We want to build a small four-wheeled research robot for university labs that teach mapping and navigation. It comes with lidar, depth camera and monitor on board, and students bolt their own gear on top. Figure on 200 a year. It drives indoors, in the dry, at 1.2 m/s, with up to 10 kg of payload. It has to turn on the spot with that load and take it up a 20° ramp. Aim for 8 kg without payload, because one student carries it. It must go into our transport case, which is 430 long, 380 wide and 330 mm high inside, and keep its belly 35 mm off the floor.

Some things are given. It's a 12 V machine that runs 3 hours at an average of 39 W. The lidar is 76 mm across and 41 high, on four M3 screws in a 40 mm square; with nothing bolted on, it should see at least 200° ahead. The camera is 165 mm wide with one M6 thread in its foot. The monitor is an 8.2 inch one on a stand with three M3 screws on a 26 mm circle. Two ultrasonic range finders on 45 x 20 mm boards must look level ahead. Customers' gear comes with slot nuts for 6 mm slots. There's a red stop button in a 16 mm hole at the back: it must kill the motors even if the software hangs, and leave the computer running. The battery has to come out without opening up the electronics.

We're a small metalworking shop. There's no money for moulds or dies, and one fitter puts these together on a bench with hand tools. I'd like parts and labour to stay around €1,300, so don't get fancy where something ordinary will do.

## Design

**What a turn on the spot costs**

The hardest duty is the turn on the spot, so I start there. Front-wheel steering can't do it. Two driven wheels and two castors can, but on the ramp the driven pair would carry the whole climb, and small castors catch on sills. I take four driven wheels without steering, turned by running left and right at different speeds.

The tyres then scrub. With 8.8 kg of robot (my sum, see below) and 10 kg of payload, each wheel carries 18.8 x 9.81 / 4 = 46 N. In a steady turn the drive force per wheel is friction x load x half wheelbase / distance from centre to wheel. With a wheelbase of 224 mm and a track of 280 that is 0.8 x 46 x 112 / 179 = 23 N, or 1.8 N m at a 77.5 mm radius. Swap the two lengths and it becomes 2.2 N m, so I make the track wider than the wheelbase is long. On grippy carpet, at a friction of 1.4, it needs 3.1 N m.

The ramp asks 18.8 x 9.81 x sin 20° = 63 N, or 4.9 N m in all. If the rear pair had to do all of it, that is 2.45 N m each.

A brushed 12 V gearmotor with a 34:1 planetary gearbox gives 3.2 N m at peak and a rated 1.8 at 148 rpm. On a 155 mm tyre that is 148 / 60 x π x 0.155 = 1.2 m/s. A 200 mm wheel would need 2.3 N m for the same turn, so I stay with a bought 6 x 2 inch pneumatic wheel. Brushed motors serve the cost aim; brushless ones would add four costlier drivers for a speed this slow.

**Four motors across one body**

Each motor with gearbox and encoder is 105 mm long. Two end to end take 210, which sets the body at 215 wide and leaves 5 mm between them. One motor a side with belts would need twice the torque in the same width, plus pulleys and tensioners.

I don't hang the wheel on the gearbox shaft. In a hard turn the floor pushes sideways with 1.4 x 46 x 140 / 179 = 50 N at 77.5 mm, a moment of 3.9 N m, and I don't want that in the gearbox's output bearing. A carrier outside the wall holds two 15 x 28 x 7 bearings at 10.5 mm pitch. The moment puts 3.9 / 0.0105 = 370 N on each; with the wheel's overhung weight the outer one stays under 500 N, against a static rating of about 2,200. The carrier is milled from 6061, with gearbox pilot and bearing seat bored in one setting so that they share an axis.

A turned 303 stainless hub runs in the bearings. Its 8.1 mm bore floats on the 8 mm keyed shaft, so the gearbox carries none of the wheel's load. A hexagon drives the rim, and one M4 screw clamps wheel, spacers and inner rings. A laser-cut retainer under the motor's own four screws keeps the outer rings in.

**A folded body that opens at both ends**

At 200 a year, folded 5052 sheet needs no tooling and suits this shop. The tub is one 2 mm blank: floor at 48 mm, side walls, and ramps and tabs for the end covers. Having both walls and the floor in one piece keeps the four axle holes related without a welding jig. Two bolted cross members tie the open top.

Front and rear could each have their own cover. I make one 1.5 mm cover serve both, which halves the programs and the spares; the price is a blind grommet in the front one's unused stop hole. Its sloping face has a 171 x 39 mm window. In front that takes a sensor housing that holds the range finders level, at the rear a control plate with display and sockets. Both are printed in PA12: a mould at only €4,000 would add €20 to each of the first year's 200.

**Boards on two floors**

Battery, two driver boards, computer, controller and power board cover about 39,800 mm². The floor between the motors offers 211 x 182 = 38,400, before converter and USB hub. So there are two levels. The pack lies low between the axles with a driver board on each side, and a folded tray on 50 mm posts carries the rest, 1.5 mm above the motors.

If the pack came out upward, the tray would have to come out first. It drops through the floor instead, behind a hatch with four screws. The opening has a side bay through which a hand reaches the battery plug and main fuse.

The stop's closed contact carries the coil current of two relays in series in the motor supply. Either relay cuts all four motors without software, and the computer has its own branch. A back contact then puts 0.33 ohm across the drivers' supply as a brake.

Air enters through 14 slots in the lid, roofed by the camera plate, and a 40 mm fan blows it out through the floor. Motor leads stay below the tray; encoder and driver leads rise through grommets in it. Camera, lidar and monitor leads pass one split grommet in the lid, where a tie takes any pull from above.

**The deck**

Two slotted 6063 rails, 20 x 10 x 280, take the customers' nuts. They lie flat on lid and covers and are screwed into both lid and cross members. The camera stands over the lidar on a plate on 50 mm posts. Placing the monitor on that plate too would bring it to about 224 + 135 = 359 mm, too high for the case. It leans back on its own stand behind the posts.

**Assembly and service**

The four drive units are built on the bench and screwed to the walls. Then come strap, fan, driver boards, tray, cross members, covers and the complete deck, then wheels, and the battery last. For service, four screws in the rails free the deck, and its leads have loops for lifting it 100 mm.

**Check against the brief**

- Speed: met at 12 V, where the motors turn at 148 rpm under rated torque. At the pack's average 11.1 V that is at most 148 x 11.1 / 12 = 137 rpm, or 1.1 m/s. Whether the lighter torque on the level makes this up is to be worked out from the motor's speed curve and to be tested near the end of a charge; if not, it needs a faster winding.
- Turning with 10 kg: met at a friction of 0.8 with the payload centred, but with no margin on the rated 1.8 N m, so it must be worked out again with the brakes below, whose weight raises the torque while the wider track lowers it; off centre, the wheels that carry more go above it. On grippy carpet missed with a load off centre: a centred one already takes 3.1 of the 3.2 N m peak, and one off centre can ask for more than that. The tyres must therefore be less grippy, chosen by turning an off-centre load on carpet and then climbing the ramp with it, which needs a friction of at least tan 20° = 0.36.
- Ramp: 2.45 N m at worst is within peak but above rated. Short climbs are met; for long ones the motors' heating must be worked out from their maker's data, then tested.
- Mass: missed. The bought units alone come to about 5.8 kg and the whole to about 8.8. The motors that can turn the payload are the main reason. Lighter ones would cost payload, so a question to the buyer: may it weigh that, plus the brakes below?
- Case: met, for 430 x 380 x 330 mm. Length is 386 mm over the stop button. Width is 328 over the tyres, 333 over their valves and about 340 over the moulding whiskers of new ones. Height is at most 297 at any monitor tilt.
- Belly: met, 44 mm under the hatch screws against 35.
- Running time: met, as long as the brakes below draw little. Three lithium-ion cells in series average about 11.1 V, so a common 9.8 Ah pack would give 109 Wh against 117 needed, or 2.8 hours. I take a dearer one with twelve 18650 cells of 3.5 Ah; six by two, they fill 65 x 111 x 37 of the pack's 70 x 112 x 40 mm. That is 14 x 11.1 = 155 Wh, or 140 once ageing has taken a tenth, and leaves (140 - 117) / 3 = 7.6 W for all four brakes while they are held open. The price is a charge of over 7 hours at 2 A.
- Lidar: met, about 230° clear between the front posts against 200°. Payload that rises more than about 15 mm above the rails can cut into it.
- Range finders, slot nuts and battery access: met. The 45 x 20 mm boards stand upright, the slots are 6.2 mm wide for 6, and the 70 x 112 mm pack leaves through 73 x 115 mm in the floor.
- Fixings: met, with four M3 in a 40 mm square for the lidar, one M6 for the camera and three M3 on a 26 mm circle for the monitor.
- Stop: cutting the motors is met by its wiring, and leaving the computer on by that one's own branch; to be tested on each robot with the wheels off the ground. Holding the robot on a ramp is missed, for want of the brakes below.
- Cost: not costed; parts and labour must be added up against the €1,300 before release. The shared cover, folded sheet, brushed motors, bought wheels and absence of moulds serve it.
- Hand tools: enough for all but the clinch nuts, standoffs, studs and bearings, which are pressed in or on. A question to the buyer: is there a press?

One weak spot I don't accept: there is no holding brake, so with the stop pressed a loaded robot still creeps down a ramp, at an estimated 0.4 m/s on 10°, and mustn't be parked there. Each motor needs a spring-applied brake that closes when its supply is cut; together they must hold more than the ramp's 4.9 N m, which their own weight raises. They need more than the 5 mm between the motors, so the body must grow, within the 40 mm that the case has left. Still to be worked out are their make, length and draw, and from these the body's width, the track, the mass and the running time.

Weak spots I accept: the monitor tilts only 13.5°. The body isn't sealed, which confines it to dry rooms.

Open points, not yet in the model that follows:

- Brakes: they hold up its release.
- Tyres: so do they, even if their size stays.

design.py (build123d, millimetres) builds the pieces and their assembly, and ends with product, the parts list, where each made piece names the folder of its shop programs. Its other words: bodies: what moves as one, the first standing still; joins: how the copies of a body hold; joints: a tree, each at 0 in the pose drawn; holds_by: the pair that keeps a setting, or hand, or load; stops: copies that meet at the end of a range; rolls: how it runs on the floor; cables: drawn only; order: each copy with the way it comes from, and how far; show: about six seconds of the product at work; along: threaded on before the wire is fixed; carries: the load of its use; yearly: how many are made in a year; spec: the ratings, loads, sizes and flows of such a product; drives: what moves each axis; tools: tool points with their payload; tolerances: datums, sizes and fits that matter, by piece. Part 1 of 3:

FILE: design.py
"""Four-wheel skid-steer research robot with lidar, depth camera and monitor. It faces +y."""
from math import cos, radians, sin, tan

from build123d import *


# ---- Running gear
WHEELBASE, TRACK = 224, 280
TYRE_D, TYRE_W = 155, 48  # 6 x 2 inch pneumatic tyre
AXLE_Y, AXLE_Z = WHEELBASE / 2, TYRE_D / 2
TREAD_PITCHES, TREAD_DEPTH, SHOULDER_R, SHOULDER_Z = 24, 1.5, 70, 21
CARCASS, TUBE_WALL, WHISKER_D, WHISKER_L, FLASH, SIPE = 3.5, 1, 1, 8, 0.5, 0.7
TREAD = [  # phase, angle round the crown, height, outline
    (0, 0, 1.45, [(5.5, 0), (0, 5), (-5.5, 0), (0, -5)]),
    (0, 12.5, 0.7, [(0.7, 5.6), (-0.7, 5.6), (-0.7, -5.6), (0.7, -5.6)]),
    (0, 24, 1.2, [(0, -5.5), (7.2, 2.2), (7.2, 4.6), (-7.2, 4.6), (-7.2, 2.2)]),
    (0.5, 14.5, 1, [(7, 0), (0, 7), (-7, 0), (0, -7)]),
    (0.5, 0, 0.8, [(0.7, 4.6), (-0.7, 4.6), (-0.7, -4.6), (0.7, -4.6)])]
WHISKERS = [(66, 20.8, 0.58, 8, 24), (67.5, 20.3, 0.08, 36, 24), (51, 21, 0.9, 0, 8)]  # radius, side, phase, lean, count
RIM_R, RIM_W, RIM_WALL, BARREL_R, RIM_DRAFT = 45.5, 22.5, 3, 36, 10
RIM_FLOOR, RIM_WEB, SCALLOP_R, SCALLOP_AT, CAST_R = 3, 5, 17, 33, 1.5
RIM_WINDOW = [(11, 0), (19.5, 4.6), (19.5, -4.6)]
RIM_PCD, RIM_BOSS_D, RIM_BOSS_H, RIM_CLOCK = 54, 9.5, 6.5, 60
RIM_HUB_D, RIM_HUB_H, REGISTER_D, REGISTER_H, RECESS_H = 23, 6.5, 18, 1.5, 1.7
VALVE_ANGLE, VALVE_Z, VALVE_HOLE, VALVE_D, VALVE_COLLAR = -45, 9, 11.5, 7.7, 15  # Schrader stem
VALVE_R, VALVE_BEND, VALVE_L, VALVE_SWING = 8, 55, 22, 50

# ---- Wheel drive; z runs outward from the wall's outer face
GEARBOX_D, GEARBOX_L, MOTOR_D, MOTOR_L, ENCODER_D, ENCODER_L = 42, 36, 42, 60, 36, 9
MOTOR_PCD, PILOT_D, PILOT_H = 35, 25, 2  # flange of the 42 mm planetary gearbox
MOTOR_SOCKET_R = 19.7
SHAFT_D, SHAFT_L, KEY_W, KEY_L, KEY_Z, KEY_TOP = 8, 22, 3, 10, 5, 5.2  # shaft of that gearbox with its DIN 6885 key
BEARING_BORE, BEARING_D, BEARING_W, SPACER_L = 15, 28, 7, 3.5  # two 6902 with a spacer between them
CARRIER_L, CARRIER_W, CARRIER_T, CARRIER_R, CARRIER_D = 66, 46, 4, 6, 44
CARRIER_SCREWS, END_PLAY, RETAINER_BORE = (54, 32), 0.1, 24
HUB_Z, HUB_BORE, HUB_BORE_END, HUB_HEX, SHOULDER_D = 3.5, 8.1, 23, 12, 18  # the bore floats on the shaft and takes only its torque
KEYWAY_W, KEYWAY_TOP, KEYWAY_END, CHIP_ROOM = 3.12, 5.45, 15.5, (11.2, 2.5)
HUB_DRILL, HEX_PLAY, REGISTER_PLAY, SPACER_BORE, SLIP_D, BREAK, LEAD_IN = 7.8, 0.08, 0.08, 15.1, 14.94, 0.3, 0.5
JOURNAL_D, JOURNAL_BAND = BEARING_BORE + 0.012, 0.011  # 15 k6

# ---- Body
BODY_W, DECK_Z, END_Y, KNEE_Z, CHIN_Z, LIP_Z = 215, 172, 179.5, 126, 77, 60
SLOPE, CHIN = 36, 43  # from upright, from level
RAMP, LIP_L, FLOOR_Z = 25, 20, 48
THIN, THICK = 1.5, 2  # each sheet is bent to an inner radius of its thickness
GAP = 0.5  # between bent pieces: 0.3 for the brake and two coats of powder
HALF = BODY_W / 2
WHEEL_Z = TRACK / 2 - HALF
RIM_SEAT_Z = WHEEL_Z - RIM_HUB_H
SPACER_Z = [RIM_SEAT_Z - SPACER_L - k * (SPACER_L + BEARING_W) for k in (1, 0)]
BEARING_Z = [z - BEARING_W for z in SPACER_Z]
SEAT_Z, CARRIER_H = BEARING_Z[0] - END_PLAY, SPACER_Z[1] + END_PLAY  # the shoulder stops one outer ring, the retainer the other
JOURNAL_END, HUB_END = RIM_SEAT_Z - 0.5, WHEEL_Z - REGISTER_H - 0.5  # both stop short, so that the wheel screw clamps rim, spacers and inner rings
BROW_Y = END_Y - (DECK_Z - KNEE_Z) * tan(radians(SLOPE))
LIP_Y = END_Y - (CHIN_Z - LIP_Z) / tan(radians(CHIN))
SEAM_Y, UNDER_Z, FLOOR_TOP = 88.5, DECK_Z - THIN, FLOOR_Z + THICK
BEAM_Y, BEAM_SCREW_X, SIDE_SCREW_Z = 98, 96.5, 162.5
BEAM_END, BEAM_SPAN, BEAM_TAB, BEAM_DROP = HALF - THICK - 0.05, (80, 114), (86, 109), 17
FACE_Z, SPARE_X, SPARE_D, BUTTON_HOLE = 101.5, 64, 3.5, 16.2  # for 16 mm panel buttons
FACE_SCREW_X = 99.5
TAB_H, TAB_L, FOLD_Y, RELIEF = 20, 15, 129, 2
FAN, FAN_T, FAN_SCREWS, FAN_AT = 40, 10, (32, 32), (-69, -66)  # 40 mm fan
OUTLET_W, OUTLET_PITCH, OUTLET_L = 3.5, 5.5, (20, 30, 36, 38, 36, 30, 20)  # slots in the floor under that fan
INLET, INLET_AT, INLET_PITCH, INLET_COUNT = (18, 3.5), (29, -15), 6.5, 7  # slots in the lid, roofed by the camera plate
LID_FLANGE_Y, LID_DROP, LID_HOLE_Y, LID_HOLE_Z, LID_NOTCH = 81.5, 14.5, 67.5, 164.5, (-84, 18, 12)
LID_SPARES = [(-101, 0), (101, 0), (-33, 73), (33, 73)]
LID_GROMMET, LID_WAY_D, GROMMET_HOLE, GROMMET_BORE = (0, -18), 25, 22, 18  # the hole in the lid passes an HDMI plug
LID_GROMMET_BORE, TIE_BORE, TIE_W = 10, 8.6, 2.5  # the tie is tight on the deck's four leads and bears on the grommet
IN_TIE = {"camera": (-1.9, 1.7), "lidar": (1.3, 2.5), "power": (2.8, -0.1), "hdmi": (-0.4, -2)}  # where each lead lies in that bundle
RAIL_X, RAIL_L, RAIL_W, RAIL_H, RAIL_BORE, RAIL_BORE_AT = 57, 280, 20, 10, 4, (7, 3)
SLOT_W, SLOT_LIP, SLOT_INNER, SLOT_FLOOR, SLOT_FLOOR_W = 6.2, 1.8, 11, 3.6, 6.2  # slot of series 20 profiles
RAIL_SCREW_Y, DECK_SCREW_Y, EAR = 40, 68, (20, 8)  # the deck's four screws stand clear of camera and monitor
FLAT_HEAD_D, FLAT_HEAD_H, COUNTERSINK, RAIL_COUNTERSINK = 5.6, 1.65, 6.3, 6  # DIN 965 M3, whose head passes the rail's slot
CLEAR = {2.5: 2.9, 3: 3.4, 4: 4.5, 5: 5.5, 6: 6.6}
CLINCH_HOLE = {3: 4.2, 4: 5.4}

# ---- Fascias on the sloping faces; x across, y up the slope, z out of the cover
FASCIA_L, FASCIA_W, FASCIA_T, FASCIA_R, FASCIA_SCREW_X = 191, 46, 3, 7, 90.5
WINDOW = (171, 39)
POD_W, POD_FRONT, POD_TOP, POD_WALL, POD_BLEND = 155, 175.5, 163, 2, 2
SONAR_X, SONAR_Z, SONAR_PITCH, SONAR_D, SONAR_L, EYE_D = 52.3, 150.7, 26, 16, 12, 7  # HC-SR04
MESH_D = 12.6
SONAR_PCB, SONAR_SCREWS, SONAR_HOLE = (45, 20, 1.6), [(20.5, -8.25), (-20.5, 8.25)], 2  # two of the holes of the HC-SR04
ANTENNA_X, ANTENNA_Y, SMA_D = 23.3, 166, 6.35  # SMA, 1/4-36
SMA_L, ELBOW_UP = 10, 3.5
ELBOW_THREAD = SMA_L - POD_WALL - ELBOW_UP  # the elbow tightens on the socket's mating face
POWER_X, JACK_X, JACK_D, LCD_WINDOW = -66, -40, 11, (44, 11.5)
BUTTON_L, JACK_L, STOP_L = 28, 18, 26  # behind the panels
PORT_X, PORT_WINDOW, SLIDE_X, SLIDE_Y, SLIDE_SLOT = 58, (35, 17), 80, 12, (10, 4.5)
MR30_X, UART_X, HEADER_X = (46, 52.5), 59.5, 68.5
PANEL_SIZE, PANEL_DEPTH, PCB_T = (170, 37), 8, 1.6
PANEL_SCREWS = [(-80.5, -13), (-29, 13), (32, -13), (32, 13), (80.5, -13)]

# ---- On the deck
LIDAR_Y, LIDAR_D, LIDAR_BASE, LIDAR_H = 48.5, 76, 23, 41
LIDAR_SCREWS = (40, 40)
POST_X, POST_Y, POST_H, POST_AF = 42, (24, -43), 50, 5.5
PLATE_W, PLATE_SPAN, PLATE_R = 92, (-48, 125), 24
PLATE_Z = DECK_Z + POST_H
CAMERA_W, CAMERA_H, CAMERA_D, CAMERA_FRONT, CAMERA_Z = 165, 30, 40, 126.5, 261
CAMERA_FOOT, CAMERA_LENSES, CAMERA_LENS_D = (63, 16, 52), (36, -15.5, -39.5), 16
CAMERA_FACE, MIC_HOLE, MIC_PITCH, MIC_COUNT, FOOT_CAP, SEAM = 3.5, 0.7, 2, 17, 7, 0.4
CAMERA_SCREW_Y = 102
MONITOR_W, MONITOR_H, MONITOR_T, MONITOR_LEAN, MONITOR_AT = 194, 135, 9, 37.5, (0, -131.3, 242.5)
SCREEN, SCREEN_UP, HUMP, HUMP_UP = (177, 117), 2.5, (130, 78, 20), 12
BEZEL_T, PANE, CUSHION_T, CUSHION_SET = 1.2, (SCREEN[0] + 4, SCREEN[1] + 4, 1.4), 1.5, 1
STAND_Y, STAND_D, STAND_HEAD_D, LOCK_WHEEL = -68, 38, 32, (32, 6)
STUD_UP, ARM_L, ARM_W, STUD_D, STAND_PCD, TILT = -5, 37.5, 12, 6.35, 26, (-7.5, 6)  # 1/4-20 stud
T_HEAD, T_LIP, T_PLAY = (13, 13, 2), 2, 0.3  # the stud's square head and its slot in the monitor
FERRITE_AT, FERRITE_WAY, FERRITE_D, FERRITE_L = (-54, 29, 232), (-0.7, -0.25, -0.67), 17, 29

# ---- Inside
BATTERY, PAD, PAD_T, PAD_SET = (70, 112, 40), (50, 96), 6, 4
HATCH, HATCH_PLAY, HATCH_SCREWS = (96, 136), 1.5, [(-42, -50), (-42, 50), (42, 50), (76, -70)]
BAY_AT, BAY, BAY_LAP = (45, -65), (48, 40), (26, 14)  # beside the pack, where a hand reaches its plug and the main fuse
XT60, XT60_H, XT60_SLEEVE, XT60_PITCH, XT60_PIN, XT60_DEPTH = (15.6, 8.2), 15.7, 8.2, 7.2, 3.5, 7.5
STRAP_W, STRAP_FOOT, STRAP_TAB, STUD_AT = 40, 20, (40, 16), (24, 138)
TRAY_SIZE, TRAY_LIP, TRAY_POSTS = (202, 244), 11, (186, 144)
TRAY_GROMMETS, TRAY_WINDOWS = [(-68, -15), (83, 10), (0, -76)], [(-38, 72, 70, 46), (-51, -76, 50, 60), (51, -55, 60, 76)]
TRAY_Z = FLOOR_TOP + POST_H
STANDOFF_L, BOARD_MARGIN = 8, 4
DRIVER_SIZE, DRIVER_X = (56, 84), 70
CONTROLLER_SIZE, CONTROLLER_AT, POWER_SIZE, POWER_AT = (74, 84), (-51, -76), (74, 112), (51, -62)
COMPUTER_SIZE, COMPUTER_AT, COMPUTER_SCREWS = (100, 80), (-38, 76), (86, 58)
SINK_Y, SINK_H, AERIAL_SOCKETS, AERIAL_H, FAN_SOCKET = 10, 26, [(41, -21), (41, -14)], 3, (-43, 10)
COMPUTER_PORTS = {"power": (-33, 6), "hdmi": (-16, 4), "hub": (4, 4), "controller": (24, 4)}  # x and height
CONVERTER_SIZE, CONVERTER_AT, CONVERTER_EARS = (46, 32, 18), (52, 76), 56
HUB_SIZE, HUB_AT, HUB_SCREWS, HUB_PORTS = (56, 26), (52, 38), 48, (-10, 10)
HUB_LEADS, HUB_LEAD_H = {"usb": (-12, 7), "supply": (16, 7)}, 6
USB_SHELL, HDMI_SHELL, BARREL_D = (12, 4.5), (14, 4.5), 5.5  # USB-A, HDMI type A, 5.5 x 2.1 barrel
USB_GRIP, HDMI_GRIP, BARREL_GRIP, PLUG_DEPTH, PLUG_L, PLUG_GRIP = (16, 8), (20, 10), 9, 8, 12, 0.04
BATTERY_TOP = FLOOR_Z + PAD_SET + BATTERY[2]

# ---- Sockets on the boards: x, y and the angle of the row of pins
BOARD_R, BOARD_HOLE, PANEL_R, BRIDGE_Y = 3, 3.2, 2, 21
DRIVER_SOCKETS = {"supply": (22, 0, 90), "signals": (-23, 0, 90), "motor 1": (21, BRIDGE_Y, 270), "motor 2": (21, -BRIDGE_Y, 270)}
CONTROLLER_SOCKETS = {"left driver": (-15, 37, 0), "front left": (4, 37, 0), "usb": (20, 37, 0),
                      "front right": (32, 26, 90), "right driver": (32, 7, 90), "rear right": (32, -12, 90), "rear left": (32, -25, 90),
                      "left sonar": (-32, 24, 270), "right sonar": (-32, 11, 270), "infrared": (-32, -1, 270), "panel": (-12, 28, 180), "supply": (16.5, -36, 180)}
POWER_SOCKETS = {"left driver": (10, -12.5, 270), "right driver": (20, -12.5, 270), "charger": (-31, 42, 90), "button": (0, 7, 0), "stop": (12.5, 7, 0),
                 "monitor": (-19, 49, 0), "converter": (-7, 49, 0), "panel": (6, 49, 0), "fan": (18, 49, 0), "controller": (31, 36, 90)}
BATTERY_SOCKET, FUSE_AT, FUSE_PEG = (-6, -10), (-22, -8), 2.4  # under the power board, over the bay
PANEL_SOCKETS = {"signals": (0, -13.5, 0), "supply": (49, -12, 0)}  # on its back
PANEL_CUTOUTS = [(POWER_X, 19), (JACK_X, 13)]  # button and charging socket pass through
MR30_PITCH, MR30_HOLE, XT60_HOLE, XH_PITCH, PIN_PITCH = 3.5, 1.8, 4.5, 2.5, 2.54

LOW = (Align.CENTER, Align.CENTER, Align.MIN)
HIGH = (Align.CENTER, Align.CENTER, Align.MAX)
SIDES = (-1, 1)


def polar(r, angle):
    return r * cos(radians(angle)), r * sin(radians(angle))


def corners(size, at=(0, 0)):
    return [(at[0] + a * size[0] / 2, at[1] + b * size[1] / 2) for a in SIDES for b in SIDES]


def board_holes(size, at=(0, 0)):
    return corners([s - 2 * BOARD_MARGIN for s in size], at)


def facing(at, z, x=None):
    return Location(Plane(origin=at, x_dir=x, z_dir=z))


def beside(points, distance):
    """The open polyline that runs at this distance to the left of another."""
    p = [Vector(*q) for q in points]
    normals = [Vector(a.Y - b.Y, b.X - a.X).normalized() for a, b in zip(p, p[1:])]
    moved = [q + (a + b) * (distance / (1 + a.dot(b))) for q, a, b in zip(p, normals[:1] + normals, normals + normals[-1:])]
    return [(q.X, q.Y) for q in moved]


def bent_section(points, t):
    """Section of a sheet that lies to the left of a polyline, with its bends."""
    other = beside(points, t)
    with BuildSketch() as section:
        Polygon(*other, *points[::-1], align=None)
        for k in range(1, len(points) - 1):
            a, b, c = (Vector(*q) for q in points[k - 1:k + 2])
            outer, inner = (points[k], other[k]) if (b - a).cross(c - b).Z > 0 else (other[k], points[k])
            fillet(section.vertices().sort_by_distance((*outer, 0))[0], 2 * t)
            fillet(section.vertices().sort_by_distance((*inner, 0))[0], t)
    return section.sketch


# Outer line of an end cover in y and z, from the lip under the body to the seam on the deck
NOSE = [(LIP_Y - polar(LIP_L, RAMP)[0], LIP_Z - polar(LIP_L, RAMP)[1]), (LIP_Y, LIP_Z), (END_Y, CHIN_Z), (END_Y, KNEE_Z), (BROW_Y, DECK_Z), (SEAM_Y, DECK_Z)]
SLOPE_PLANE = Plane((0, (END_Y + BROW_Y) / 2, (KNEE_Z + DECK_Z) / 2), x_dir=(-1, 0, 0), z_dir=(0, *polar(1, SLOPE)))
LIP_PLANE = Plane((0, (NOSE[0][0] + LIP_Y) / 2, (NOSE[0][1] + LIP_Z) / 2), x_dir=(1, 0, 0), z_dir=(0, *polar(1, RAMP - 90)))
FACE_PLANE = Plane((0, END_Y, FACE_Z), x_dir=(-1, 0, 0), z_dir=(0, 1, 0))
BEAM_NUTS = [(x, BEAM_Y) for x in (-BEAM_SCREW_X, 0, BEAM_SCREW_X)]
RAIL_NUTS = [(s * RAIL_X, DECK_SCREW_Y) for s in SIDES]
POSTS = [(s * POST_X, y) for s in SIDES for y in POST_Y]
STAND_SCREWS = [(polar(STAND_PCD / 2, a)[0], STAND_Y + polar(STAND_PCD / 2, a)[1]) for a in (90, 210, 330)]
MOTOR_SCREWS = [polar(MOTOR_PCD / 2, a) for a in (45, 135, 225, 315)]
RIM_BOLTS = [polar(RIM_PCD / 2, a) for a in (0, 90, 180, 270)]
DRIVER_STANDOFFS = [p for s in SIDES for p in board_holes(DRIVER_SIZE, (s * DRIVER_X, 0))]
HUB_STANDOFFS = [(HUB_AT[0] + s * HUB_SCREWS / 2, HUB_AT[1]) for s in SIDES]
TRAY_STANDOFFS = board_holes(CONTROLLER_SIZE, CONTROLLER_AT) + board_holes(POWER_SIZE, POWER_AT) + HUB_STANDOFFS
FAN_STUDS = corners(FAN_SCREWS, FAN_AT)
CONVERTER_NUTS = [(CONVERTER_AT[0] + s * CONVERTER_EARS / 2, CONVERTER_AT[1]) for s in SIDES]


# ================================================================ Sheet pieces
# Before coating, the outer cut edges of tub and lid are chamfered by BREAK and the end covers are tumbled; the solids leave this out
def hatch_outline(over_pack, over_bay, radius):
    with BuildSketch() as outline:
        Rectangle(*over_pack)
        with Locations(BAY_AT):
            Rectangle(*over_bay)
        fillet(outline.vertices(), radius)
    return outline.sketch


def make_tub():
    """Floor and side walls in one blank, with ramps and tabs for the end covers."""
    lip_end, lip_corner = beside(NOSE, THIN)[:2]
    ramp_y = lip_corner[0] - (lip_corner[1] - FLOOR_Z) / tan(radians(RAMP))
    ramp_end = (lip_corner[0] - polar(RELIEF, RAMP)[0], lip_corner[1] - polar(RELIEF, RAMP)[1])
    sill_z, tab_y = FLOOR_Z + 2 * THICK + 1, END_Y - THIN
    edge = beside(NOSE, THIN + GAP)
    sill_end = (edge[1][0] - (edge[1][1] - sill_z) / tan(radians(RAMP)), sill_z)
    outline = [sill_end, *edge[1:5], (LID_FLANGE_Y + 1, edge[4][1]), (LID_FLANGE_Y + 1, UNDER_Z - 1)]
    with BuildPart() as tub:
        with BuildSketch(Plane.XZ):
            add(bent_section([(-HALF, sill_z), (-HALF, FLOOR_Z), (HALF, FLOOR_Z), (HALF, sill_z)], THICK))
        extrude(amount=FOLD_Y, both=True)
        with BuildSketch(Plane.YZ.offset(-HALF), Plane.YZ.offset(HALF - THICK)):
            Polygon(*outline, *[(-y, z) for y, z in outline[::-1]], align=None)
            with Locations(*[(s * tab_y, FACE_Z) for s in SIDES]):
                Rectangle(2 * (2 * THICK + 1), TAB_H + 2 * RELIEF, mode=Mode.SUBTRACT)
            with Locations(*[(s * AXLE_Y, AXLE_Z) for s in SIDES]):
                Circle(GEARBOX_D / 2 + GAP, mode=Mode.SUBTRACT)
                with Locations(*corners(CARRIER_SCREWS)):
                    Circle(CLINCH_HOLE[4] / 2, mode=Mode.SUBTRACT)
            with Locations(*[(s * BEAM_Y, SIDE_SCREW_Z) for s in SIDES]):
                Circle(CLEAR[4] / 2, mode=Mode.SUBTRACT)
        extrude(amount=THICK, dir=(1, 0, 0))
        with BuildSketch(Plane.YZ):
            add(bent_section([(FOLD_Y - 1, FLOOR_Z), (ramp_y, FLOOR_Z), ramp_end], THICK))
            mirror(about=Plane.YZ)
        extrude(amount=HALF - 2 * THICK - RELIEF, both=True, dir=(1, 0, 0))
        with BuildSketch(Plane.XY.offset(FACE_Z)):
            add(bent_section([(HALF, tab_y - 3 * THICK), (HALF, tab_y), (HALF - TAB_L, tab_y)], THICK))
            mirror(about=Plane.YZ)
            mirror(about=Plane.XZ)
        extrude(amount=TAB_H / 2, both=True, dir=(0, 0, 1))
        with Locations(*[Rot(Z=a) * (FACE_PLANE.location * Pos(s * FACE_SCREW_X, 0, -THIN)) for a in (0, 180) for s in SIDES],
                       *[Rot(Z=a) * LIP_PLANE.offset(-THIN).location for a in (0, 180)]):
            Hole(CLINCH_HOLE[4] / 2, THICK + 0.1)
        with BuildSketch(Plane.XY.offset(FLOOR_Z)):
            add(hatch_outline([size + 2 * HATCH_PLAY for size in BATTERY[:2]], BAY, 4))  # the pack comes out here
            with Locations(*DRIVER_STANDOFFS, *HATCH_SCREWS):
                Circle(CLINCH_HOLE[3] / 2)
            with Locations(*corners(TRAY_POSTS)):
                Circle(CLEAR[3] / 2)
            with Locations(*corners(STUD_AT), *FAN_STUDS):
                Circle(1.5)
            for k, length in enumerate(OUTLET_L, -(len(OUTLET_L) // 2)):
                with Locations((FAN_AT[0], FAN_AT[1] + k * OUTLET_PITCH)):
                    SlotOverall(length, OUTLET_W)
        extrude(amount=THICK, mode=Mode.SUBTRACT)
    return tub.part


def make_end_cover():
    """The same cover closes front and rear."""
    with BuildPart() as cover:
        with BuildSketch(Plane.YZ):
            add(bent_section(NOSE, THIN))
        extrude(amount=HALF, both=True)
        with BuildSketch(Plane.XY.offset(DECK_Z)):
            with Locations(*BEAM_NUTS):
                Circle(CLEAR[4] / 2)
        with BuildSketch(SLOPE_PLANE):
            RectangleRounded(*WINDOW, 2)
            with GridLocations(2 * FASCIA_SCREW_X, 0, 2, 1):
                Circle(CLINCH_HOLE[3] / 2)
        with BuildSketch(FACE_PLANE):
            Circle(BUTTON_HOLE / 2)
            with GridLocations(2 * SPARE_X, 0, 2, 1):
                Circle(SPARE_D / 2)
            with GridLocations(2 * FACE_SCREW_X, 0, 2, 1):
                Circle(CLEAR[5] / 2)
        with BuildSketch(LIP_PLANE):
            Circle(CLEAR[5] / 2)
        extrude(amount=-THIN, mode=Mode.SUBTRACT)
    return cover.part


def make_cross_member():
    """Ties the walls and carries cover, lid and rails."""
    x, low = BEAM_END, UNDER_Z - BEAM_DROP
    with BuildPart() as beam:
        with BuildSketch(Plane.YZ):
            add(bent_section([(BEAM_SPAN[1], low), (BEAM_SPAN[1], UNDER_Z), (BEAM_SPAN[0], UNDER_Z)], THICK))
        extrude(amount=x - 2 * THICK - 1, both=True)
        with BuildSketch(Plane.XZ.offset(-BEAM_TAB[1])):
            add(bent_section([(x, low), (x, UNDER_Z), (-x, UNDER_Z), (-x, low)], THICK))
        extrude(amount=BEAM_TAB[1] - BEAM_TAB[0])
        with BuildSketch(Plane.XY.offset(UNDER_Z)):  # ears for the deck's screws
            with Locations(*[(ear_x, y - EAR[1]) for ear_x, y in RAIL_NUTS]):
                RectangleRounded(EAR[0], BEAM_Y - DECK_SCREW_Y, 4, align=(Align.CENTER, Align.MIN))
        extrude(amount=-THICK)
        with Locations(Plane.XY.offset(UNDER_Z)):
            with Locations(*BEAM_NUTS):
                Hole(CLINCH_HOLE[4] / 2, THICK + 0.1)
            with Locations(*RAIL_NUTS):
                Hole(CLINCH_HOLE[3] / 2, THICK + 0.1)
        with Locations(*[facing((s * x, BEAM_Y, SIDE_SCREW_Z), (s, 0, 0)) for s in SIDES]):
            Hole(CLINCH_HOLE[4] / 2, THICK + 0.1)
    return beam.part


def make_deck_lid():
    x, low, end = HALF + GAP + THIN, DECK_Z - LID_DROP, SEAM_Y - 0.5
    with BuildPart() as lid:
        with BuildSketch(Plane.XZ):
            add(bent_section([(x, low), (x, DECK_Z), (-x, DECK_Z), (-x, low)], THIN))
        extrude(amount=LID_FLANGE_Y, both=True)
        fillet(lid.edges().filter_by(Axis.X).group_by(Axis.Z)[0], 4)
        with Locations((0, 0, DECK_Z)):
            Box(2 * (x - 2 * THIN - 0.5), 2 * end, THIN, align=HIGH)
        with BuildSketch(Plane.YZ):
            with Locations(*[(s * LID_HOLE_Y, LID_HOLE_Z) for s in SIDES]):
                Circle(2)
        extrude(amount=x, both=True, mode=Mode.SUBTRACT)
        with BuildSketch(Plane.XY.offset(DECK_Z)):
            with Locations((LID_NOTCH[0], -end)):
                RectangleRounded(LID_NOTCH[1], 2 * LID_NOTCH[2], 1)
            with Locations(*POSTS, *STAND_SCREWS, *corners(LIDAR_SCREWS, (0, LIDAR_Y))):
                Circle(CLEAR[3] / 2)
            with Locations(*LID_SPARES):
                Circle(1.25)
            with GridLocations(2 * RAIL_X, 2 * RAIL_SCREW_Y, 2, 2):
                Circle(CLINCH_HOLE[3] / 2)
            with GridLocations(2 * RAIL_X, 2 * DECK_SCREW_Y, 2, 2):
                Circle(CLEAR[4] / 2)
            with Locations(LID_GROMMET):
                Circle(LID_WAY_D / 2)
            with Locations((0, INLET_AT[1])):
                with GridLocations(2 * INLET_AT[0], INLET_PITCH, 2, INLET_COUNT):
                    SlotOverall(*INLET)
        extrude(amount=-THIN, mode=Mode.SUBTRACT)
    return lid.part


def camera_plate_blank():
    with BuildPart() as plate:
        with BuildSketch() as outline:
            with Locations((0, sum(PLATE_SPAN) / 2)):
                Rectangle(PLATE_W, PLATE_SPAN[1] - PLATE_SPAN[0])
            fillet(outline.vertices().group_by(Axis.Y)[-1], PLATE_R)
            fillet(outline.vertices().group_by(Axis.Y)[0], 4)
            with Locations((0, CAMERA_SCREW_Y)):
                Circle(CLEAR[6] / 2, mode=Mode.SUBTRACT)
        extrude(amount=THICK)
    return plate.part


def make_camera_plate():
    with BuildPart() as plate:
        add(camera_plate_blank())
        with Locations(*[(x, y, THICK) for x, y in POSTS]):
            CounterSinkHole(CLEAR[3] / 2, COUNTERSINK / 2, THICK, 90)
    return plate.part


def make_tray():
    x = TRAY_SIZE[0] / 2
    with BuildPart() as tray:
        with BuildSketch(Plane.XZ):
            add(bent_section([(-x, TRAY_LIP), (-x, 0), (x, 0), (x, TRAY_LIP)], THIN))
        extrude(amount=TRAY_SIZE[1] / 2, both=True)
        fillet(tray.edges().filter_by(Axis.X).group_by(Axis.Z)[-1], 3)
        with BuildSketch():
            with Locations(*TRAY_STANDOFFS, *CONVERTER_NUTS, *corners(COMPUTER_SCREWS, COMPUTER_AT)):
                Circle(CLINCH_HOLE[3] / 2)
            with Locations(*corners(TRAY_POSTS)):
                Circle(CLEAR[3] / 2)
            with Locations(*TRAY_GROMMETS):
                Circle(GROMMET_HOLE / 2)
            for wx, wy, *size in TRAY_WINDOWS:
                with Locations((wx, wy)):
                    RectangleRounded(*size, 6)
        extrude(amount=THIN, mode=Mode.SUBTRACT)
    return tray.part


def make_battery_strap():
    """The pad on the hatch presses the pack up into it; the side tabs keep the pack from sliding."""
    x, y, top = BATTERY[0] / 2 + GAP + THIN, BATTERY[1] / 2 + GAP + THIN, BATTERY_TOP - FLOOR_TOP + THIN
    foot = y + STRAP_FOOT
    with BuildPart() as strap:
        with BuildSketch(Plane.YZ):
            add(bent_section([(foot, THIN), (y, THIN), (y, top), (-y, top), (-y, THIN), (-foot, THIN)], THIN))
        extrude(amount=STRAP_W / 2, both=True)
        with BuildSketch(Plane.XZ):
            add(bent_section([(x, top - STRAP_TAB[1]), (x, top), (-x, top), (-x, top - STRAP_TAB[1])], THIN))
        extrude(amount=STRAP_TAB[0] / 2, both=True)
        fillet(strap.edges().filter_by(Axis.Z).group_by(Axis.Y)[0] + strap.edges().filter_by(Axis.Z).group_by(Axis.Y)[-1], 3)
        with Locations(*corners(STUD_AT)):
            Hole(2, 2 * THIN)
    return strap.part


def make_battery_hatch():
    with BuildPart() as hatch:
        with BuildSketch():
            add(hatch_outline(HATCH, [size + lap for size, lap in zip(BAY, BAY_LAP)], 6))
            with Locations(*HATCH_SCREWS):
                Circle(CLEAR[3] / 2 + 0.2, mode=Mode.SUBTRACT)
        extrude(amount=THICK)
    return hatch.part


def make_battery_pad():
    with BuildPart() as pad:
        with BuildSketch():
            RectangleRounded(*PAD, 5)
        extrude(amount=PAD_T)
    return pad.part


def rail_section():
    lip = RAIL_H - SLOT_LIP
    slot = [(SLOT_FLOOR_W / 2, SLOT_FLOOR), (SLOT_INNER / 2, SLOT_FLOOR + (SLOT_INNER - SLOT_FLOOR_W) / 2), (SLOT_INNER / 2, lip), (SLOT_W / 2, lip),
            (SLOT_W / 2, RAIL_H - 0.6), (SLOT_W / 2 + 0.6, RAIL_H)]
    with BuildSketch() as section:
        with Locations((0, RAIL_H / 2)):
            RectangleRounded(RAIL_W, RAIL_H, 1)
        Polygon(*slot, *[(-x, y) for x, y in slot[::-1]], align=None, mode=Mode.SUBTRACT)
        with Locations(*[(s * RAIL_BORE_AT[0], RAIL_BORE_AT[1]) for s in SIDES]):
            Circle(RAIL_BORE / 2 - 0.1, mode=Mode.SUBTRACT)
    return section.sketch


def make_rail():
    with BuildPart() as rail:
        with BuildSketch(Plane.YZ):
            add(rail_section())
        extrude(amount=RAIL_L / 2, both=True)
        with Locations(*[(s * x, 0, SLOT_FLOOR) for s in SIDES for x in (RAIL_SCREW_Y, DECK_SCREW_Y)]):
            CounterSinkHole(CLEAR[3] / 2, RAIL_COUNTERSINK / 2, SLOT_FLOOR, 90)  # the payload's nuts slide over the heads
    return rail.part


# ================================================================ Printed fascias
def fascia_blank():
    with BuildPart() as blank:
        with BuildSketch():
            RectangleRounded(FASCIA_L, FASCIA_W, FASCIA_R)
        extrude(amount=FASCIA_T)
        fillet(blank.edges().group_by(Axis.Z)[-1], 1)
        with Locations(*[(s * FASCIA_SCREW_X, 0, FASCIA_T) for s in SIDES]):
            CounterSinkHole(CLEAR[3] / 2, COUNTERSINK / 2, FASCIA_T, 90)
    return blank.part


def make_sensor_housing():
    """Holds the range finders level on the sloping face; the antennas stand on its roof."""
    slope = tan(radians(SLOPE))
    back_y, low_z = BROW_Y + (DECK_Z - POD_TOP) * slope, KNEE_Z + (END_Y - POD_FRONT) / slope
    room_h = SONAR_PCB[1] + 0.6
    with BuildPart() as housing:
        with BuildSketch(Plane.YZ):
            Polygon((POD_FRONT, low_z + 1), (POD_FRONT, POD_TOP), (back_y + slope, POD_TOP), align=None)
        extrude(amount=POD_W / 2, both=True)
        fillet([e for e in housing.edges() if SLOPE_PLANE.to_local_coords(e.center()).Z > FASCIA_T], 1)
        add(SLOPE_PLANE.location * fascia_blank())
        land = next(f for f in housing.faces().filter_by(SLOPE_PLANE) if abs(SLOPE_PLANE.to_local_coords(f.center()).Z - FASCIA_T) < 0.01)
        fillet(max(land.inner_wires(), key=lambda wire: wire.length).edges(), POD_BLEND)
        with Locations((0, POD_FRONT - POD_WALL, SONAR_Z)):
            Box(POD_W - 2 * POD_WALL, 40, room_h, align=(Align.CENTER, Align.MAX, Align.CENTER), mode=Mode.SUBTRACT)
        front = Plane((0, POD_FRONT, SONAR_Z), x_dir=(-1, 0, 0), z_dir=(0, 1, 0))
        with BuildSketch(front.offset(-POD_WALL)):  # bosses for the range finders
            for x, y in SONAR_SCREWS:
                with Locations(*[(s * SONAR_X + x, y) for s in SIDES]):
                    Rectangle(6.4, 6)
            with Locations(*[(s * SONAR_X + k * SONAR_PITCH / 2, 0) for s in SIDES for k in SIDES]):
                Circle(SONAR_D / 2 + 0.3, mode=Mode.SUBTRACT)
            Circle(EYE_D / 2 + 2)
        extrude(amount=POD_WALL - SONAR_L)
        with BuildSketch(front):
            with Locations(*[(s * SONAR_X + k * SONAR_PITCH / 2, 0) for s in SIDES for k in SIDES]):
                Circle(SONAR_D / 2 + 0.3)
            Circle(EYE_D / 2 + 0.1)
        extrude(amount=-SONAR_L, mode=Mode.SUBTRACT)
        with BuildSketch(front.offset(-SONAR_L)):
            with Locations(*[(s * SONAR_X + x, y) for s in SIDES for x, y in SONAR_SCREWS]):
                Circle(0.65)
        extrude(amount=7, mode=Mode.SUBTRACT)
        with Locations(*[(s * ANTENNA_X, ANTENNA_Y, POD_TOP) for s in SIDES]):
            Hole(3.35, POD_WALL + 1)
    return housing.part


def make_control_plate():
    with BuildPart() as plate:
        add(fascia_blank())
        with BuildSketch():
            with Locations((POWER_X, 0)):
                Circle(BUTTON_HOLE / 2 + 0.1)
            with Locations((JACK_X, 0)):
                Circle(JACK_D / 2 + 0.2)
            RectangleRounded(*LCD_WINDOW, 0.5)
            with Locations((PORT_X, 0)):
                RectangleRounded(*PORT_WINDOW, 2.5)
            with Locations(*[(s * SLIDE_X, SLIDE_Y) for s in SIDES]):
                RectangleRounded(*SLIDE_SLOT, 1.5)
        extrude(amount=FASCIA_T, mode=Mode.SUBTRACT)
        with Locations(*PANEL_SCREWS):  # bosses with heat-set inserts for the panel board
            Cylinder(4, PANEL_DEPTH, align=HIGH)
            with Locations((0, 0, -PANEL_DEPTH)):
                Cylinder(2, 6, align=LOW, mode=Mode.SUBTRACT)
    return plate.part


# ================================================================ Wheel joint
def make_bearing_carrier():
    """Gearbox pilot and the seat of both bearings are bored in one setting."""
    with BuildPart() as carrier:
        with BuildSketch():
            RectangleRounded(CARRIER_L, CARRIER_W, CARRIER_R)
            with Locations(*corners(CARRIER_SCREWS)):
                Circle(CLEAR[4] / 2, mode=Mode.SUBTRACT)
        extrude(amount=CARRIER_T)
        Cylinder(CARRIER_D / 2, CARRIER_H, align=LOW)
        with Locations((0, 0, CARRIER_H)):
            CounterBoreHole(PILOT_D / 2, BEARING_D / 2, CARRIER_H - SEAT_Z, CARRIER_H)
        mouths = [e for e in carrier.edges().filter_by(GeomType.CIRCLE) if (round(2 * e.radius), round(e.center().Z, 1)) in ((BEARING_D, CARRIER_H), (PILOT_D, 0))]
        chamfer(mouths, BREAK)
        with Locations(*[(x, y, CARRIER_H) for x, y in MOTOR_SCREWS]):
            Hole(CLEAR[4] / 2, CARRIER_H)
    return carrier.part


def make_bearing_retainer():
    with BuildPart() as retainer:
        with BuildSketch():
            Circle(CARRIER_D / 2)
            Circle(RETAINER_BORE / 2, mode=Mode.SUBTRACT)
            with Locations(*MOTOR_SCREWS):
                Circle(CLEAR[4] / 2, mode=Mode.SUBTRACT)
        extrude(amount=THICK)
    return retainer.part


def make_hub():
    """Carries the wheel in the carrier's two bearings; the key of the gearbox shaft turns it."""
    r, head, slip = JOURNAL_D / 2, SHOULDER_D / 2, SLIP_D / 2
    corner = HUB_HEX / 2 / cos(radians(30))
    with BuildPart() as hub:
        with BuildSketch(Plane.XZ):
            Polygon((0, HUB_Z), (head - LEAD_IN, HUB_Z), (head, HUB_Z + LEAD_IN), (head, BEARING_Z[0]), (r, BEARING_Z[0]), (r, SPACER_Z[1] - BREAK), (slip, SPACER_Z[1]),
                    (slip, JOURNAL_END - BREAK), (slip - BREAK, JOURNAL_END), (0, JOURNAL_END), align=None)
        revolve(axis=Axis.Z)
        with BuildSketch(Plane.XY.offset(JOURNAL_END)):
            RegularPolygon((HUB_HEX - HEX_PLAY) / 2, 6, major_radius=False)
        extrude(amount=HUB_END - JOURNAL_END)
        with BuildSketch(Plane.XZ):
            Polygon((HUB_HEX / 2 - BREAK, HUB_END), (corner, HUB_END - BREAK - corner + HUB_HEX / 2), (corner, HUB_END), align=None)
            Polygon((0, HUB_BORE_END + 0.6 + HUB_DRILL / 2 * tan(radians(20))), (0, HUB_Z), (HUB_BORE / 2 + BREAK, HUB_Z), (HUB_BORE / 2, HUB_Z + BREAK), (HUB_BORE / 2, HUB_BORE_END),
                    (HUB_DRILL / 2, HUB_BORE_END), (HUB_DRILL / 2, HUB_BORE_END + 0.6), align=None)
        revolve(axis=Axis.Z, mode=Mode.SUBTRACT)
        with Locations((0, 0, HUB_END)):
            Hole(2, HUB_END - HUB_BORE_END + 1)
        with Locations((0, 0, KEYWAY_END)):
            Cylinder(CHIP_ROOM[0] / 2, CHIP_ROOM[1], align=LOW, mode=Mode.SUBTRACT)  # the broach runs out here
            Box(KEYWAY_TOP, KEYWAY_W, KEYWAY_END, align=(Align.MIN, Align.CENTER, Align.MAX), mode=Mode.SUBTRACT)
    return hub.part


def make_hub_spacer():
    with BuildPart() as spacer:
        Cylinder(SHOULDER_D / 2, SPACER_L, align=LOW)
        Hole(SPACER_BORE / 2)
    return spacer.part


# ================================================================ Bought wheel and gear motor
RIM_LEAN = tan(radians(RIM_DRAFT))
BEAD_Z = 13
BEAD_R = BARREL_R + BEAD_Z * RIM_LEAN
LIP_UNDER = RIM_W - RIM_WALL


def rim_dish(floor):
    """Half of the split rim: barrel, bead seat and lip on a floor."""
    inner = BARREL_R - RIM_WALL
    with BuildPart() as dish:
        with BuildSketch(Plane.XZ) as section:
            with BuildLine():
                Polyline((0, floor), (0, 0), (BARREL_R, 0), (BEAD_R, BEAD_Z))
                TangentArc((BEAD_R, BEAD_Z), (RIM_R - 0.2, LIP_UNDER), tangent=(RIM_LEAN, 1))
                Polyline((RIM_R - 0.2, LIP_UNDER), (RIM_R, RIM_W), (RIM_R - 0.7, RIM_W))
                TangentArc((BEAD_R - RIM_WALL, BEAD_Z), (RIM_R - 0.7, RIM_W), tangent=(RIM_LEAN, 1))
                Polyline((BEAD_R - RIM_WALL, BEAD_Z), (inner + floor * RIM_LEAN, floor), (0, floor))
            make_face()
            fillet(min(section.vertices(), key=lambda v: abs(v.X - inner) + abs(v.Y - floor)), CAST_R)
        revolve(axis=Axis.Z)
    return dish.part


def make_outer_rim():
    with BuildPart() as rim:
        add(rim_dish(RIM_WEB))
        with BuildPart(mode=Mode.SUBTRACT) as scallops:
            with Locations((0, 0, RIM_FLOOR)):
                with PolarLocations(SCALLOP_AT, 4, VALVE_ANGLE):
                    Cone(SCALLOP_R - 1, SCALLOP_R + 1, 4, align=LOW)
            fillet(scallops.edges().group_by(Axis.Z)[0], CAST_R)
            add(rim_dish(RIM_FLOOR), mode=Mode.SUBTRACT)
            Cylinder(BARREL_R - 1, 2 * RIM_WEB, align=LOW, mode=Mode.INTERSECT)
        with BuildSketch(Plane.XY.offset(RIM_WEB)) as windows:
            with PolarLocations(0, 4):
                Polygon(*RIM_WINDOW, align=None)
            fillet(windows.vertices(), 1.3)
        extrude(amount=-RIM_WEB, taper=3, mode=Mode.SUBTRACT)
        Cylinder((REGISTER_D - REGISTER_PLAY) / 2, REGISTER_H, align=HIGH)
        chamfer(rim.edges().group_by(Axis.Z)[0], BREAK)
        with Locations((0, 0, RIM_WEB)):
            Hole(CLEAR[4] / 2, RIM_WEB + REGISTER_H)
            with Locations(*RIM_BOLTS):
                Hole(CLEAR[5] / 2, RIM_WEB)
        with Locations(facing((*polar(BEAD_R, VALVE_ANGLE), VALVE_Z), (*polar(1, VALVE_ANGLE), 0))):
            with Locations((0, 0, 0.5 - RIM_WALL)):  # flared collar
                Cone(VALVE_COLLAR / 2 - 0.5, VALVE_COLLAR / 2, 1.5, align=HIGH)
                Cone(VALVE_HOLE / 2 + 0.7, VALVE_HOLE / 2 - 0.3, 1.5, align=HIGH, mode=Mode.SUBTRACT)
            Hole(VALVE_HOLE / 2, 7)
    return rim.part


def make_inner_rim():
    floor = RIM_FLOOR + 0.5
    with BuildPart() as rim:
        Cylinder(RIM_R, floor, align=LOW)
        Cone(RIM_HUB_D / 2 + 1, RIM_HUB_D / 2, RIM_HUB_H, align=LOW)
        with BuildSketch(Plane.XY.offset(1)):  # bosses for the rim bolts
            with PolarLocations(RIM_PCD / 2 + 1, 4):
                SlotOverall(RIM_BOSS_D + 3.5, RIM_BOSS_D + 1.5)
        extrude(amount=RIM_BOSS_H - 1, taper=4)
        top = rim.faces().filter_by(Plane.XY).filter_by_position(Axis.Z, floor - 0.1, floor + 0.1)[0]
        fillet([edge for wire in top.inner_wires() for edge in wire.edges()], CAST_R)
        Cylinder(BARREL_R - 0.5, RIM_W, align=LOW, mode=Mode.INTERSECT)
        add(rim_dish(floor))
        Cylinder(REGISTER_D / 2, RECESS_H, align=LOW, mode=Mode.SUBTRACT)
        chamfer([e for e in rim.edges().group_by(Axis.Z)[0].filter_by(GeomType.CIRCLE) if abs(2 * e.radius - REGISTER_D) < 0.01], BREAK)
        with BuildSketch():
            RegularPolygon(HUB_HEX / 2, 6, major_radius=False)
            with Locations(*RIM_BOLTS):
                Circle(2.5)
        extrude(amount=RIM_BOSS_H, both=True, mode=Mode.SUBTRACT)
    return rim.part


def make_tyre():
    crown, half, pitch = TYRE_D / 2 - TREAD_DEPTH, TYRE_W / 2, 360 / TREAD_PITCHES
    lip, belly = (RIM_R + 0.1, RIM_W - 1), 58
    crown_r = (SHOULDER_Z ** 2 + (crown - SHOULDER_R) ** 2) / (2 * (crown - SHOULDER_R))
    with BuildPart() as pattern:  # one pitch: a chain of blocks from shoulder to shoulder, and a pair of diamonds
        for phase, roll, height, shape in TREAD:
            for s in SIDES if roll else (1,):
                seat = Rot(Z=phase * pitch) * Pos(X=crown - crown_r) * Rot(Y=-s * roll) * Plane.YZ.offset(crown_r + height).location
                with BuildSketch(Plane(seat)):
                    Polygon(*[(x, s * y) for x, y in shape[::s]], align=None)
                extrude(amount=-height - 1.8)
    with BuildPart() as tyre:
        with BuildSketch(Plane.XZ):
            with BuildLine():
                ThreePointArc((SHOULDER_R, -SHOULDER_Z), (crown, 0), (SHOULDER_R, SHOULDER_Z))
                ThreePointArc((crown - CARCASS - 6, 4 - SHOULDER_Z), (crown - CARCASS, 0), (crown - CARCASS - 6, SHOULDER_Z - 4))
                for s in SIDES:
                    Polyline((SHOULDER_R, s * SHOULDER_Z), (62, s * (half - 0.8)), (61.5, s * half), (60.5, s * half), (60, s * (half - 0.6)))
                    ThreePointArc((60, s * (half - 0.6)), (53, s * (half - 1.1)), (lip[0], s * lip[1]))
                    Polyline((lip[0], s * lip[1]), (RIM_R - 0.2, s * LIP_UNDER))
                    TangentArc((BEAD_R - 0.2, s * BEAD_Z), (RIM_R - 0.2, s * LIP_UNDER), tangent=(RIM_LEAN, s))
                    Polyline((BEAD_R - 0.2, s * BEAD_Z), (BEAD_R + 4, s * BEAD_Z))
                    ThreePointArc((BEAD_R + 4, s * BEAD_Z), (belly - 2, s * (half - CARCASS - 1.5)), (crown - CARCASS - 6, s * (SHOULDER_Z - 4)))
            make_face()
            with Locations((crown, 0)):
                Rectangle(2 * FLASH, FLASH)  # seam of the mould
        revolve(axis=Axis.Z)
        with PolarLocations(SHOULDER_R - 4, TREAD_PITCHES, 0.3 * pitch):  # sipes on the shoulders
            with Locations(*[Pos(Z=s * (SHOULDER_Z + half - 0.8) / 2) * Rot(Y=s * 15) for s in SIDES]):
                Box(7, SIPE, 2 * SIPE, mode=Mode.SUBTRACT)
        with PolarLocations(0, TREAD_PITCHES):
            add(pattern.part)
        for r, z, phase, lean, count in WHISKERS:  # left by the vents of the mould
            with PolarLocations(r, count, phase * pitch):
                with Locations(*[facing((0, 0, s * z), (sin(radians(lean)), 0, s * cos(radians(lean))), (0, 1, 0)) for s in SIDES]):
                    Cylinder(WHISKER_D / 2, WHISKER_L + 1.5, align=LOW)
    return tyre.part


def make_inner_tube():
    crown = TYRE_D / 2 - TREAD_DEPTH - CARCASS
    with BuildPart() as tube:
        with BuildSketch(Plane.XZ):
            for w, mode in ((0, Mode.ADD), (TUBE_WALL, Mode.SUBTRACT)):
                with BuildLine():
                    ThreePointArc((crown - 6 - w, 4 + w - SHOULDER_Z), (crown - w, 0), (crown - 6 - w, SHOULDER_Z - 4 - w))
                    for s in SIDES:
                        ThreePointArc((BEAD_R + 4 + w, s * (BEAD_Z - w / 2)), (56, s * (TYRE_W / 2 - CARCASS - 1.5 - w)), (crown - 6 - w, s * (SHOULDER_Z - 4 - w)))
                        Polyline((BEAD_R + 4 + w, s * (BEAD_Z - w / 2)), (BEAD_R + w, s * (BEAD_Z - w)), (BARREL_R + w, 0))
                make_face(mode=mode)
        revolve(axis=Axis.Z)
    return tube.part


VALVE_FOOT = Plane((BARREL_R + VALVE_Z * RIM_LEAN + 0.5, 0, VALVE_Z + 0.3), x_dir=(-1, 0, 0), z_dir=(0, *polar(1, VALVE_SWING)))


def make_valve():
    """Bent stem; it comes through the barrel along -x."""
    with BuildPart() as valve:
        with BuildLine(VALVE_FOOT) as path:
            JernArc((0, 0), (1, 0), VALVE_R, VALVE_BEND)
            PolarLine((polar(VALVE_R, VALVE_BEND - 90)[0], VALVE_R + polar(VALVE_R, VALVE_BEND - 90)[1]), VALVE_L, VALVE_BEND)
        with BuildSketch(Plane(VALVE_FOOT.origin, z_dir=VALVE_FOOT.x_dir)):
            Circle(VALVE_D / 2)
        sweep(path=path.wire())
        with Locations(facing(path.wire() @ 1, path.wire() % 1)):
            Hole(2.6, 4)
            Cylinder(0.8, 4, align=HIGH)
    return valve.part


def make_gearmotor():
    back = -GEARBOX_L - MOTOR_L
    with BuildPart() as motor:
        Cylinder(GEARBOX_D / 2, GEARBOX_L, align=HIGH)
        Cylinder(PILOT_D / 2 - 0.03, PILOT_H, align=LOW)
        with Locations((0, 0, -GEARBOX_L)):
            Cylinder(MOTOR_D / 2, MOTOR_L, align=HIGH)
            Torus(MOTOR_D / 2, LEAD_IN, mode=Mode.SUBTRACT)
        with Locations((0, 0, back)):
            Cylinder(ENCODER_D / 2, ENCODER_L, align=HIGH)
        chamfer([motor.edges().sort_by(Axis.Z)[0], motor.edges().sort_by(Axis.Z)[-1]], LEAD_IN)
        with Locations((MOTOR_SOCKET_R, 0, back - ENCODER_L / 2)):
            Box(5.4, 14, 8, align=(Align.MAX, Align.CENTER, Align.CENTER))  # socket for motor and encoder leads
        with Locations(*[(0, s * MOTOR_D / 2, back + 9) for s in SIDES]):
            Box(12, 3, 5, mode=Mode.SUBTRACT)  # brush vents
        with Locations((0, 0, PILOT_H)):
            Hole(SHAFT_D / 2 + 0.03, 18)
        with Locations(*MOTOR_SCREWS):
            Cylinder(2, 8, align=HIGH, mode=Mode.SUBTRACT)
    return motor.part


def make_gearmotor_shaft():
    with BuildPart() as shaft:
        with Locations((0, 0, SHAFT_L)):
            Cylinder(SHAFT_D / 2 - 0.01, SHAFT_L + 15.9, align=HIGH)
            chamfer(shaft.edges().sort_by(Axis.Z)[-1], LEAD_IN)
        with BuildSketch(Plane.YZ):
            with Locations((0, KEY_Z + KEY_L / 2)):
                SlotOverall(KEY_L, KEY_W, rotation=90)
        extrude(amount=KEY_TOP)
    return shaft.part


def make_ring(bore, outside, height):
    with BuildPart() as ring:
        Cylinder(outside / 2, height, align=LOW)
        Hole(bore / 2)
    return ring.part


# ================================================================ Boards
def make_board(size):
    with BuildPart() as board:
        with BuildSketch():
            RectangleRounded(*size, BOARD_R)
            with Locations(*board_holes(size)):
                Circle(BOARD_HOLE / 2, mode=Mode.SUBTRACT)
        extrude(amount=PCB_T)
    return board.part


def make_driver_board():
    return make_board(DRIVER_SIZE)

def make_controller_board():
    return make_board(CONTROLLER_SIZE)


def make_power_board():
    with BuildPart() as board:
        add(make_board(POWER_SIZE))
        with Locations(BATTERY_SOCKET):
            with GridLocations(XT60_PITCH, 0, 2, 1):
                Hole(XT60_HOLE / 2)
        with Locations(FUSE_AT):
            Hole(FUSE_PEG / 2)
    return board.part


def make_panel_board():
    with BuildPart() as board:
        with BuildSketch():
            RectangleRounded(*PANEL_SIZE, PANEL_R)
            with Locations(*PANEL_SCREWS):
                Circle(BOARD_HOLE / 2, mode=Mode.SUBTRACT)
            for x, d in PANEL_CUTOUTS:
                with Locations((x, 0)):
                    Circle(d / 2, mode=Mode.SUBTRACT)
            with Locations(*[(x, 0) for x in MR30_X]):
                with GridLocations(0, MR30_PITCH, 1, 3):
                    Circle(MR30_HOLE / 2, mode=Mode.SUBTRACT)
        extrude(amount=PCB_T)
    return board.part


# ================================================================ Bought units
def make_battery():
    with BuildPart() as pack:
        Box(*BATTERY, align=LOW)
        fillet(pack.edges(), 4)
    return pack.part


def xt60_section(inset):
    """The two cut corners key the plug."""
    with BuildSketch() as section:
        Rectangle(XT60[0] - 2 * inset, XT60[1] - 2 * inset)
        chamfer(section.vertices().group_by(Axis.X)[-1], 2.6 - 0.6 * inset)
    return section.sketch


def make_battery_socket():
    """It stands on its board at z = 0."""
    with BuildPart() as socket:
        extrude(xt60_section(0), XT60_H)
        extrude(xt60_section(1).moved(Pos(Z=XT60_H)), -XT60_DEPTH, mode=Mode.SUBTRACT)
        with Locations((0, 0, -PCB_T - 1)):
            with GridLocations(XT60_PITCH, 0, 2, 1):
                Cylinder((XT60_PIN + PLUG_GRIP) / 2, XT60_H + PCB_T, align=LOW)
    return socket.part


def make_battery_plug():
    """Its nose points to -z."""
    with BuildPart() as plug:
        extrude(xt60_section(0), XT60_SLEEVE)
        extrude(xt60_section(1.1), 0.3 - XT60_DEPTH)
        with GridLocations(XT60_PITCH, 0, 2, 1):
            Cylinder(XT60_PIN / 2, XT60_DEPTH, align=HIGH, mode=Mode.SUBTRACT)
    return plug.part


def make_fan():
    """Frame, struts, motor and seven blades; it blows toward -z."""
    with BuildPart() as fan:
        with BuildSketch():
            RectangleRounded(FAN, FAN, 3)
            Circle(FAN / 2 - 1, mode=Mode.SUBTRACT)
            with Locations(*corners(FAN_SCREWS)):
                Circle(CLEAR[3] / 2, mode=Mode.SUBTRACT)
        extrude(amount=FAN_T)
        Cylinder(FAN / 4, FAN_T - 0.5, align=LOW)
        with PolarLocations(0, 2, angular_range=180):
            Box(FAN - 1, 2, 1.5, align=LOW)
        with PolarLocations(FAN / 3, 7):
            with Locations((0, 0, FAN_T / 2 + 0.8)):
                Box(9, 9, 0.8, rotation=(40, 0, 0))
    return fan.part


def make_computer():
    """Carrier board with ports along its rear edge, processor module, finned sink and two antenna sockets."""
    rear = -COMPUTER_SIZE[1] / 2
    with BuildPart() as computer:
        with BuildSketch():
            RectangleRounded(*COMPUTER_SIZE, 3)
            with Locations(*corners(COMPUTER_SCREWS)):
                Circle(1.4, mode=Mode.SUBTRACT)
        extrude(amount=PCB_T)
        with Locations((0, SINK_Y, PCB_T)):
            Box(70, 45, 7, align=LOW)
            Box(58, 40, 12, align=LOW)
            with GridLocations(4.4, 0, 13, 1):
                Box(1.4, 40, SINK_H, align=LOW)
        for port, (x, z) in COMPUTER_PORTS.items():
            with Locations((x, rear + 5, PCB_T)):
                Box(10 if port == "power" else 16, 12, 11 if port == "power" else 15, align=LOW)
            with BuildSketch(Plane((x, rear - 1, PCB_T + z), x_dir=(1, 0, 0), z_dir=(0, -1, 0))):
                Circle(BARREL_D / 2) if port == "power" else Rectangle(*(HDMI_SHELL if port == "hdmi" else USB_SHELL))
            extrude(amount=-PLUG_DEPTH, mode=Mode.SUBTRACT)
        with Locations((46, 8, PCB_T)):
            Box(5, 32, 8, align=LOW)
        with Locations(*[(*at, PCB_T) for at in AERIAL_SOCKETS]):
            Cylinder(1.5, AERIAL_H, align=LOW)
        with Locations((*FAN_SOCKET, PCB_T)):
            Box(4, 7, AERIAL_H, align=LOW)
    return computer.part


def make_usb_hub():
    with BuildPart() as hub:
        with BuildSketch():
            RectangleRounded(*HUB_SIZE, 2)
            with GridLocations(HUB_SCREWS, 0, 2, 1):
                Circle(1.6, mode=Mode.SUBTRACT)
        extrude(amount=PCB_T)
        with Locations(*[(x, 5 - HUB_SIZE[1] / 2, PCB_T) for x in HUB_PORTS]):
            Box(15, 12, 7, align=LOW)
            with Locations((0, -2, 3.5)):
                Box(USB_SHELL[0], PLUG_DEPTH, USB_SHELL[1], mode=Mode.SUBTRACT)
        with Locations(*[(*at, PCB_T) for at in HUB_LEADS.values()]):
            Box(8, 5, HUB_LEAD_H, align=LOW)
        with Locations((2, 6, PCB_T)):
            Box(10, 6, 1.6, align=LOW)
    return hub.part


def make_plug(shell, grip):
    """The shell points to -z; shell and grip of a barrel plug have one size, those of a flat plug two."""
    with BuildPart() as plug:
        if len(shell) == 1:
            Cylinder((shell[0] + PLUG_GRIP) / 2, PLUG_DEPTH, align=HIGH)
            Cylinder(grip[0] / 2, PLUG_L, align=LOW)
        else:
            Box(shell[0], shell[1] + PLUG_GRIP, PLUG_DEPTH, align=HIGH)
            with BuildSketch():
                RectangleRounded(*grip, 2)
            extrude(amount=PLUG_L)
        chamfer(plug.edges().group_by(Axis.Z)[-1], 1)
    return plug.part


def make_converter():
    with BuildPart() as converter:
        Box(*CONVERTER_SIZE, align=LOW)
        with Locations((0, 0, CONVERTER_SIZE[2])):
            with GridLocations(0, 5, 1, 6):
                Box(CONVERTER_SIZE[0], 2.5, 3, align=HIGH, mode=Mode.SUBTRACT)
        with BuildSketch():
            SlotOverall(CONVERTER_EARS + 10, 10)
            with GridLocations(CONVERTER_EARS, 0, 2, 1):
                Circle(CLEAR[3] / 2, mode=Mode.SUBTRACT)
        extrude(amount=2)
    return converter.part


def make_lidar_base():
    with BuildPart() as base:
        Cylinder(LIDAR_D / 2, LIDAR_BASE, align=LOW)
        fillet(base.edges().sort_by(Axis.Z)[0], 1.5)
        with Locations((0, 0, LIDAR_BASE)):
            Hole(12.03, 10)
        with Locations(*corners(LIDAR_SCREWS)):
            Cylinder(1.5, 7, align=LOW, mode=Mode.SUBTRACT)
        with Locations(facing((0, 1 - LIDAR_D / 2, 9), (0, -1, 0))):
            Cylinder(3.5, 4, align=LOW)
    return base.part


def make_lidar_head():
    low, window_z = LIDAR_BASE + 0.6, 33
    with BuildPart() as head:
        with Locations((0, 0, low)):
            Cylinder(LIDAR_D / 2, LIDAR_H - low, align=LOW)
            fillet(head.edges().sort_by(Axis.Z)[-1], 2.5)
            Cylinder(12, 10.5, align=HIGH)
        for angle, size in ((120, (20, 10.5)), (68, (11, 10.5))):  # receiver and laser
            with BuildSketch(Plane((*polar(LIDAR_D / 2, angle), window_z), x_dir=(*polar(1, angle + 90), 0), z_dir=(*polar(1, angle), 0))):
                SlotOverall(*size)
            extrude(amount=-6, mode=Mode.SUBTRACT)
    return head.part
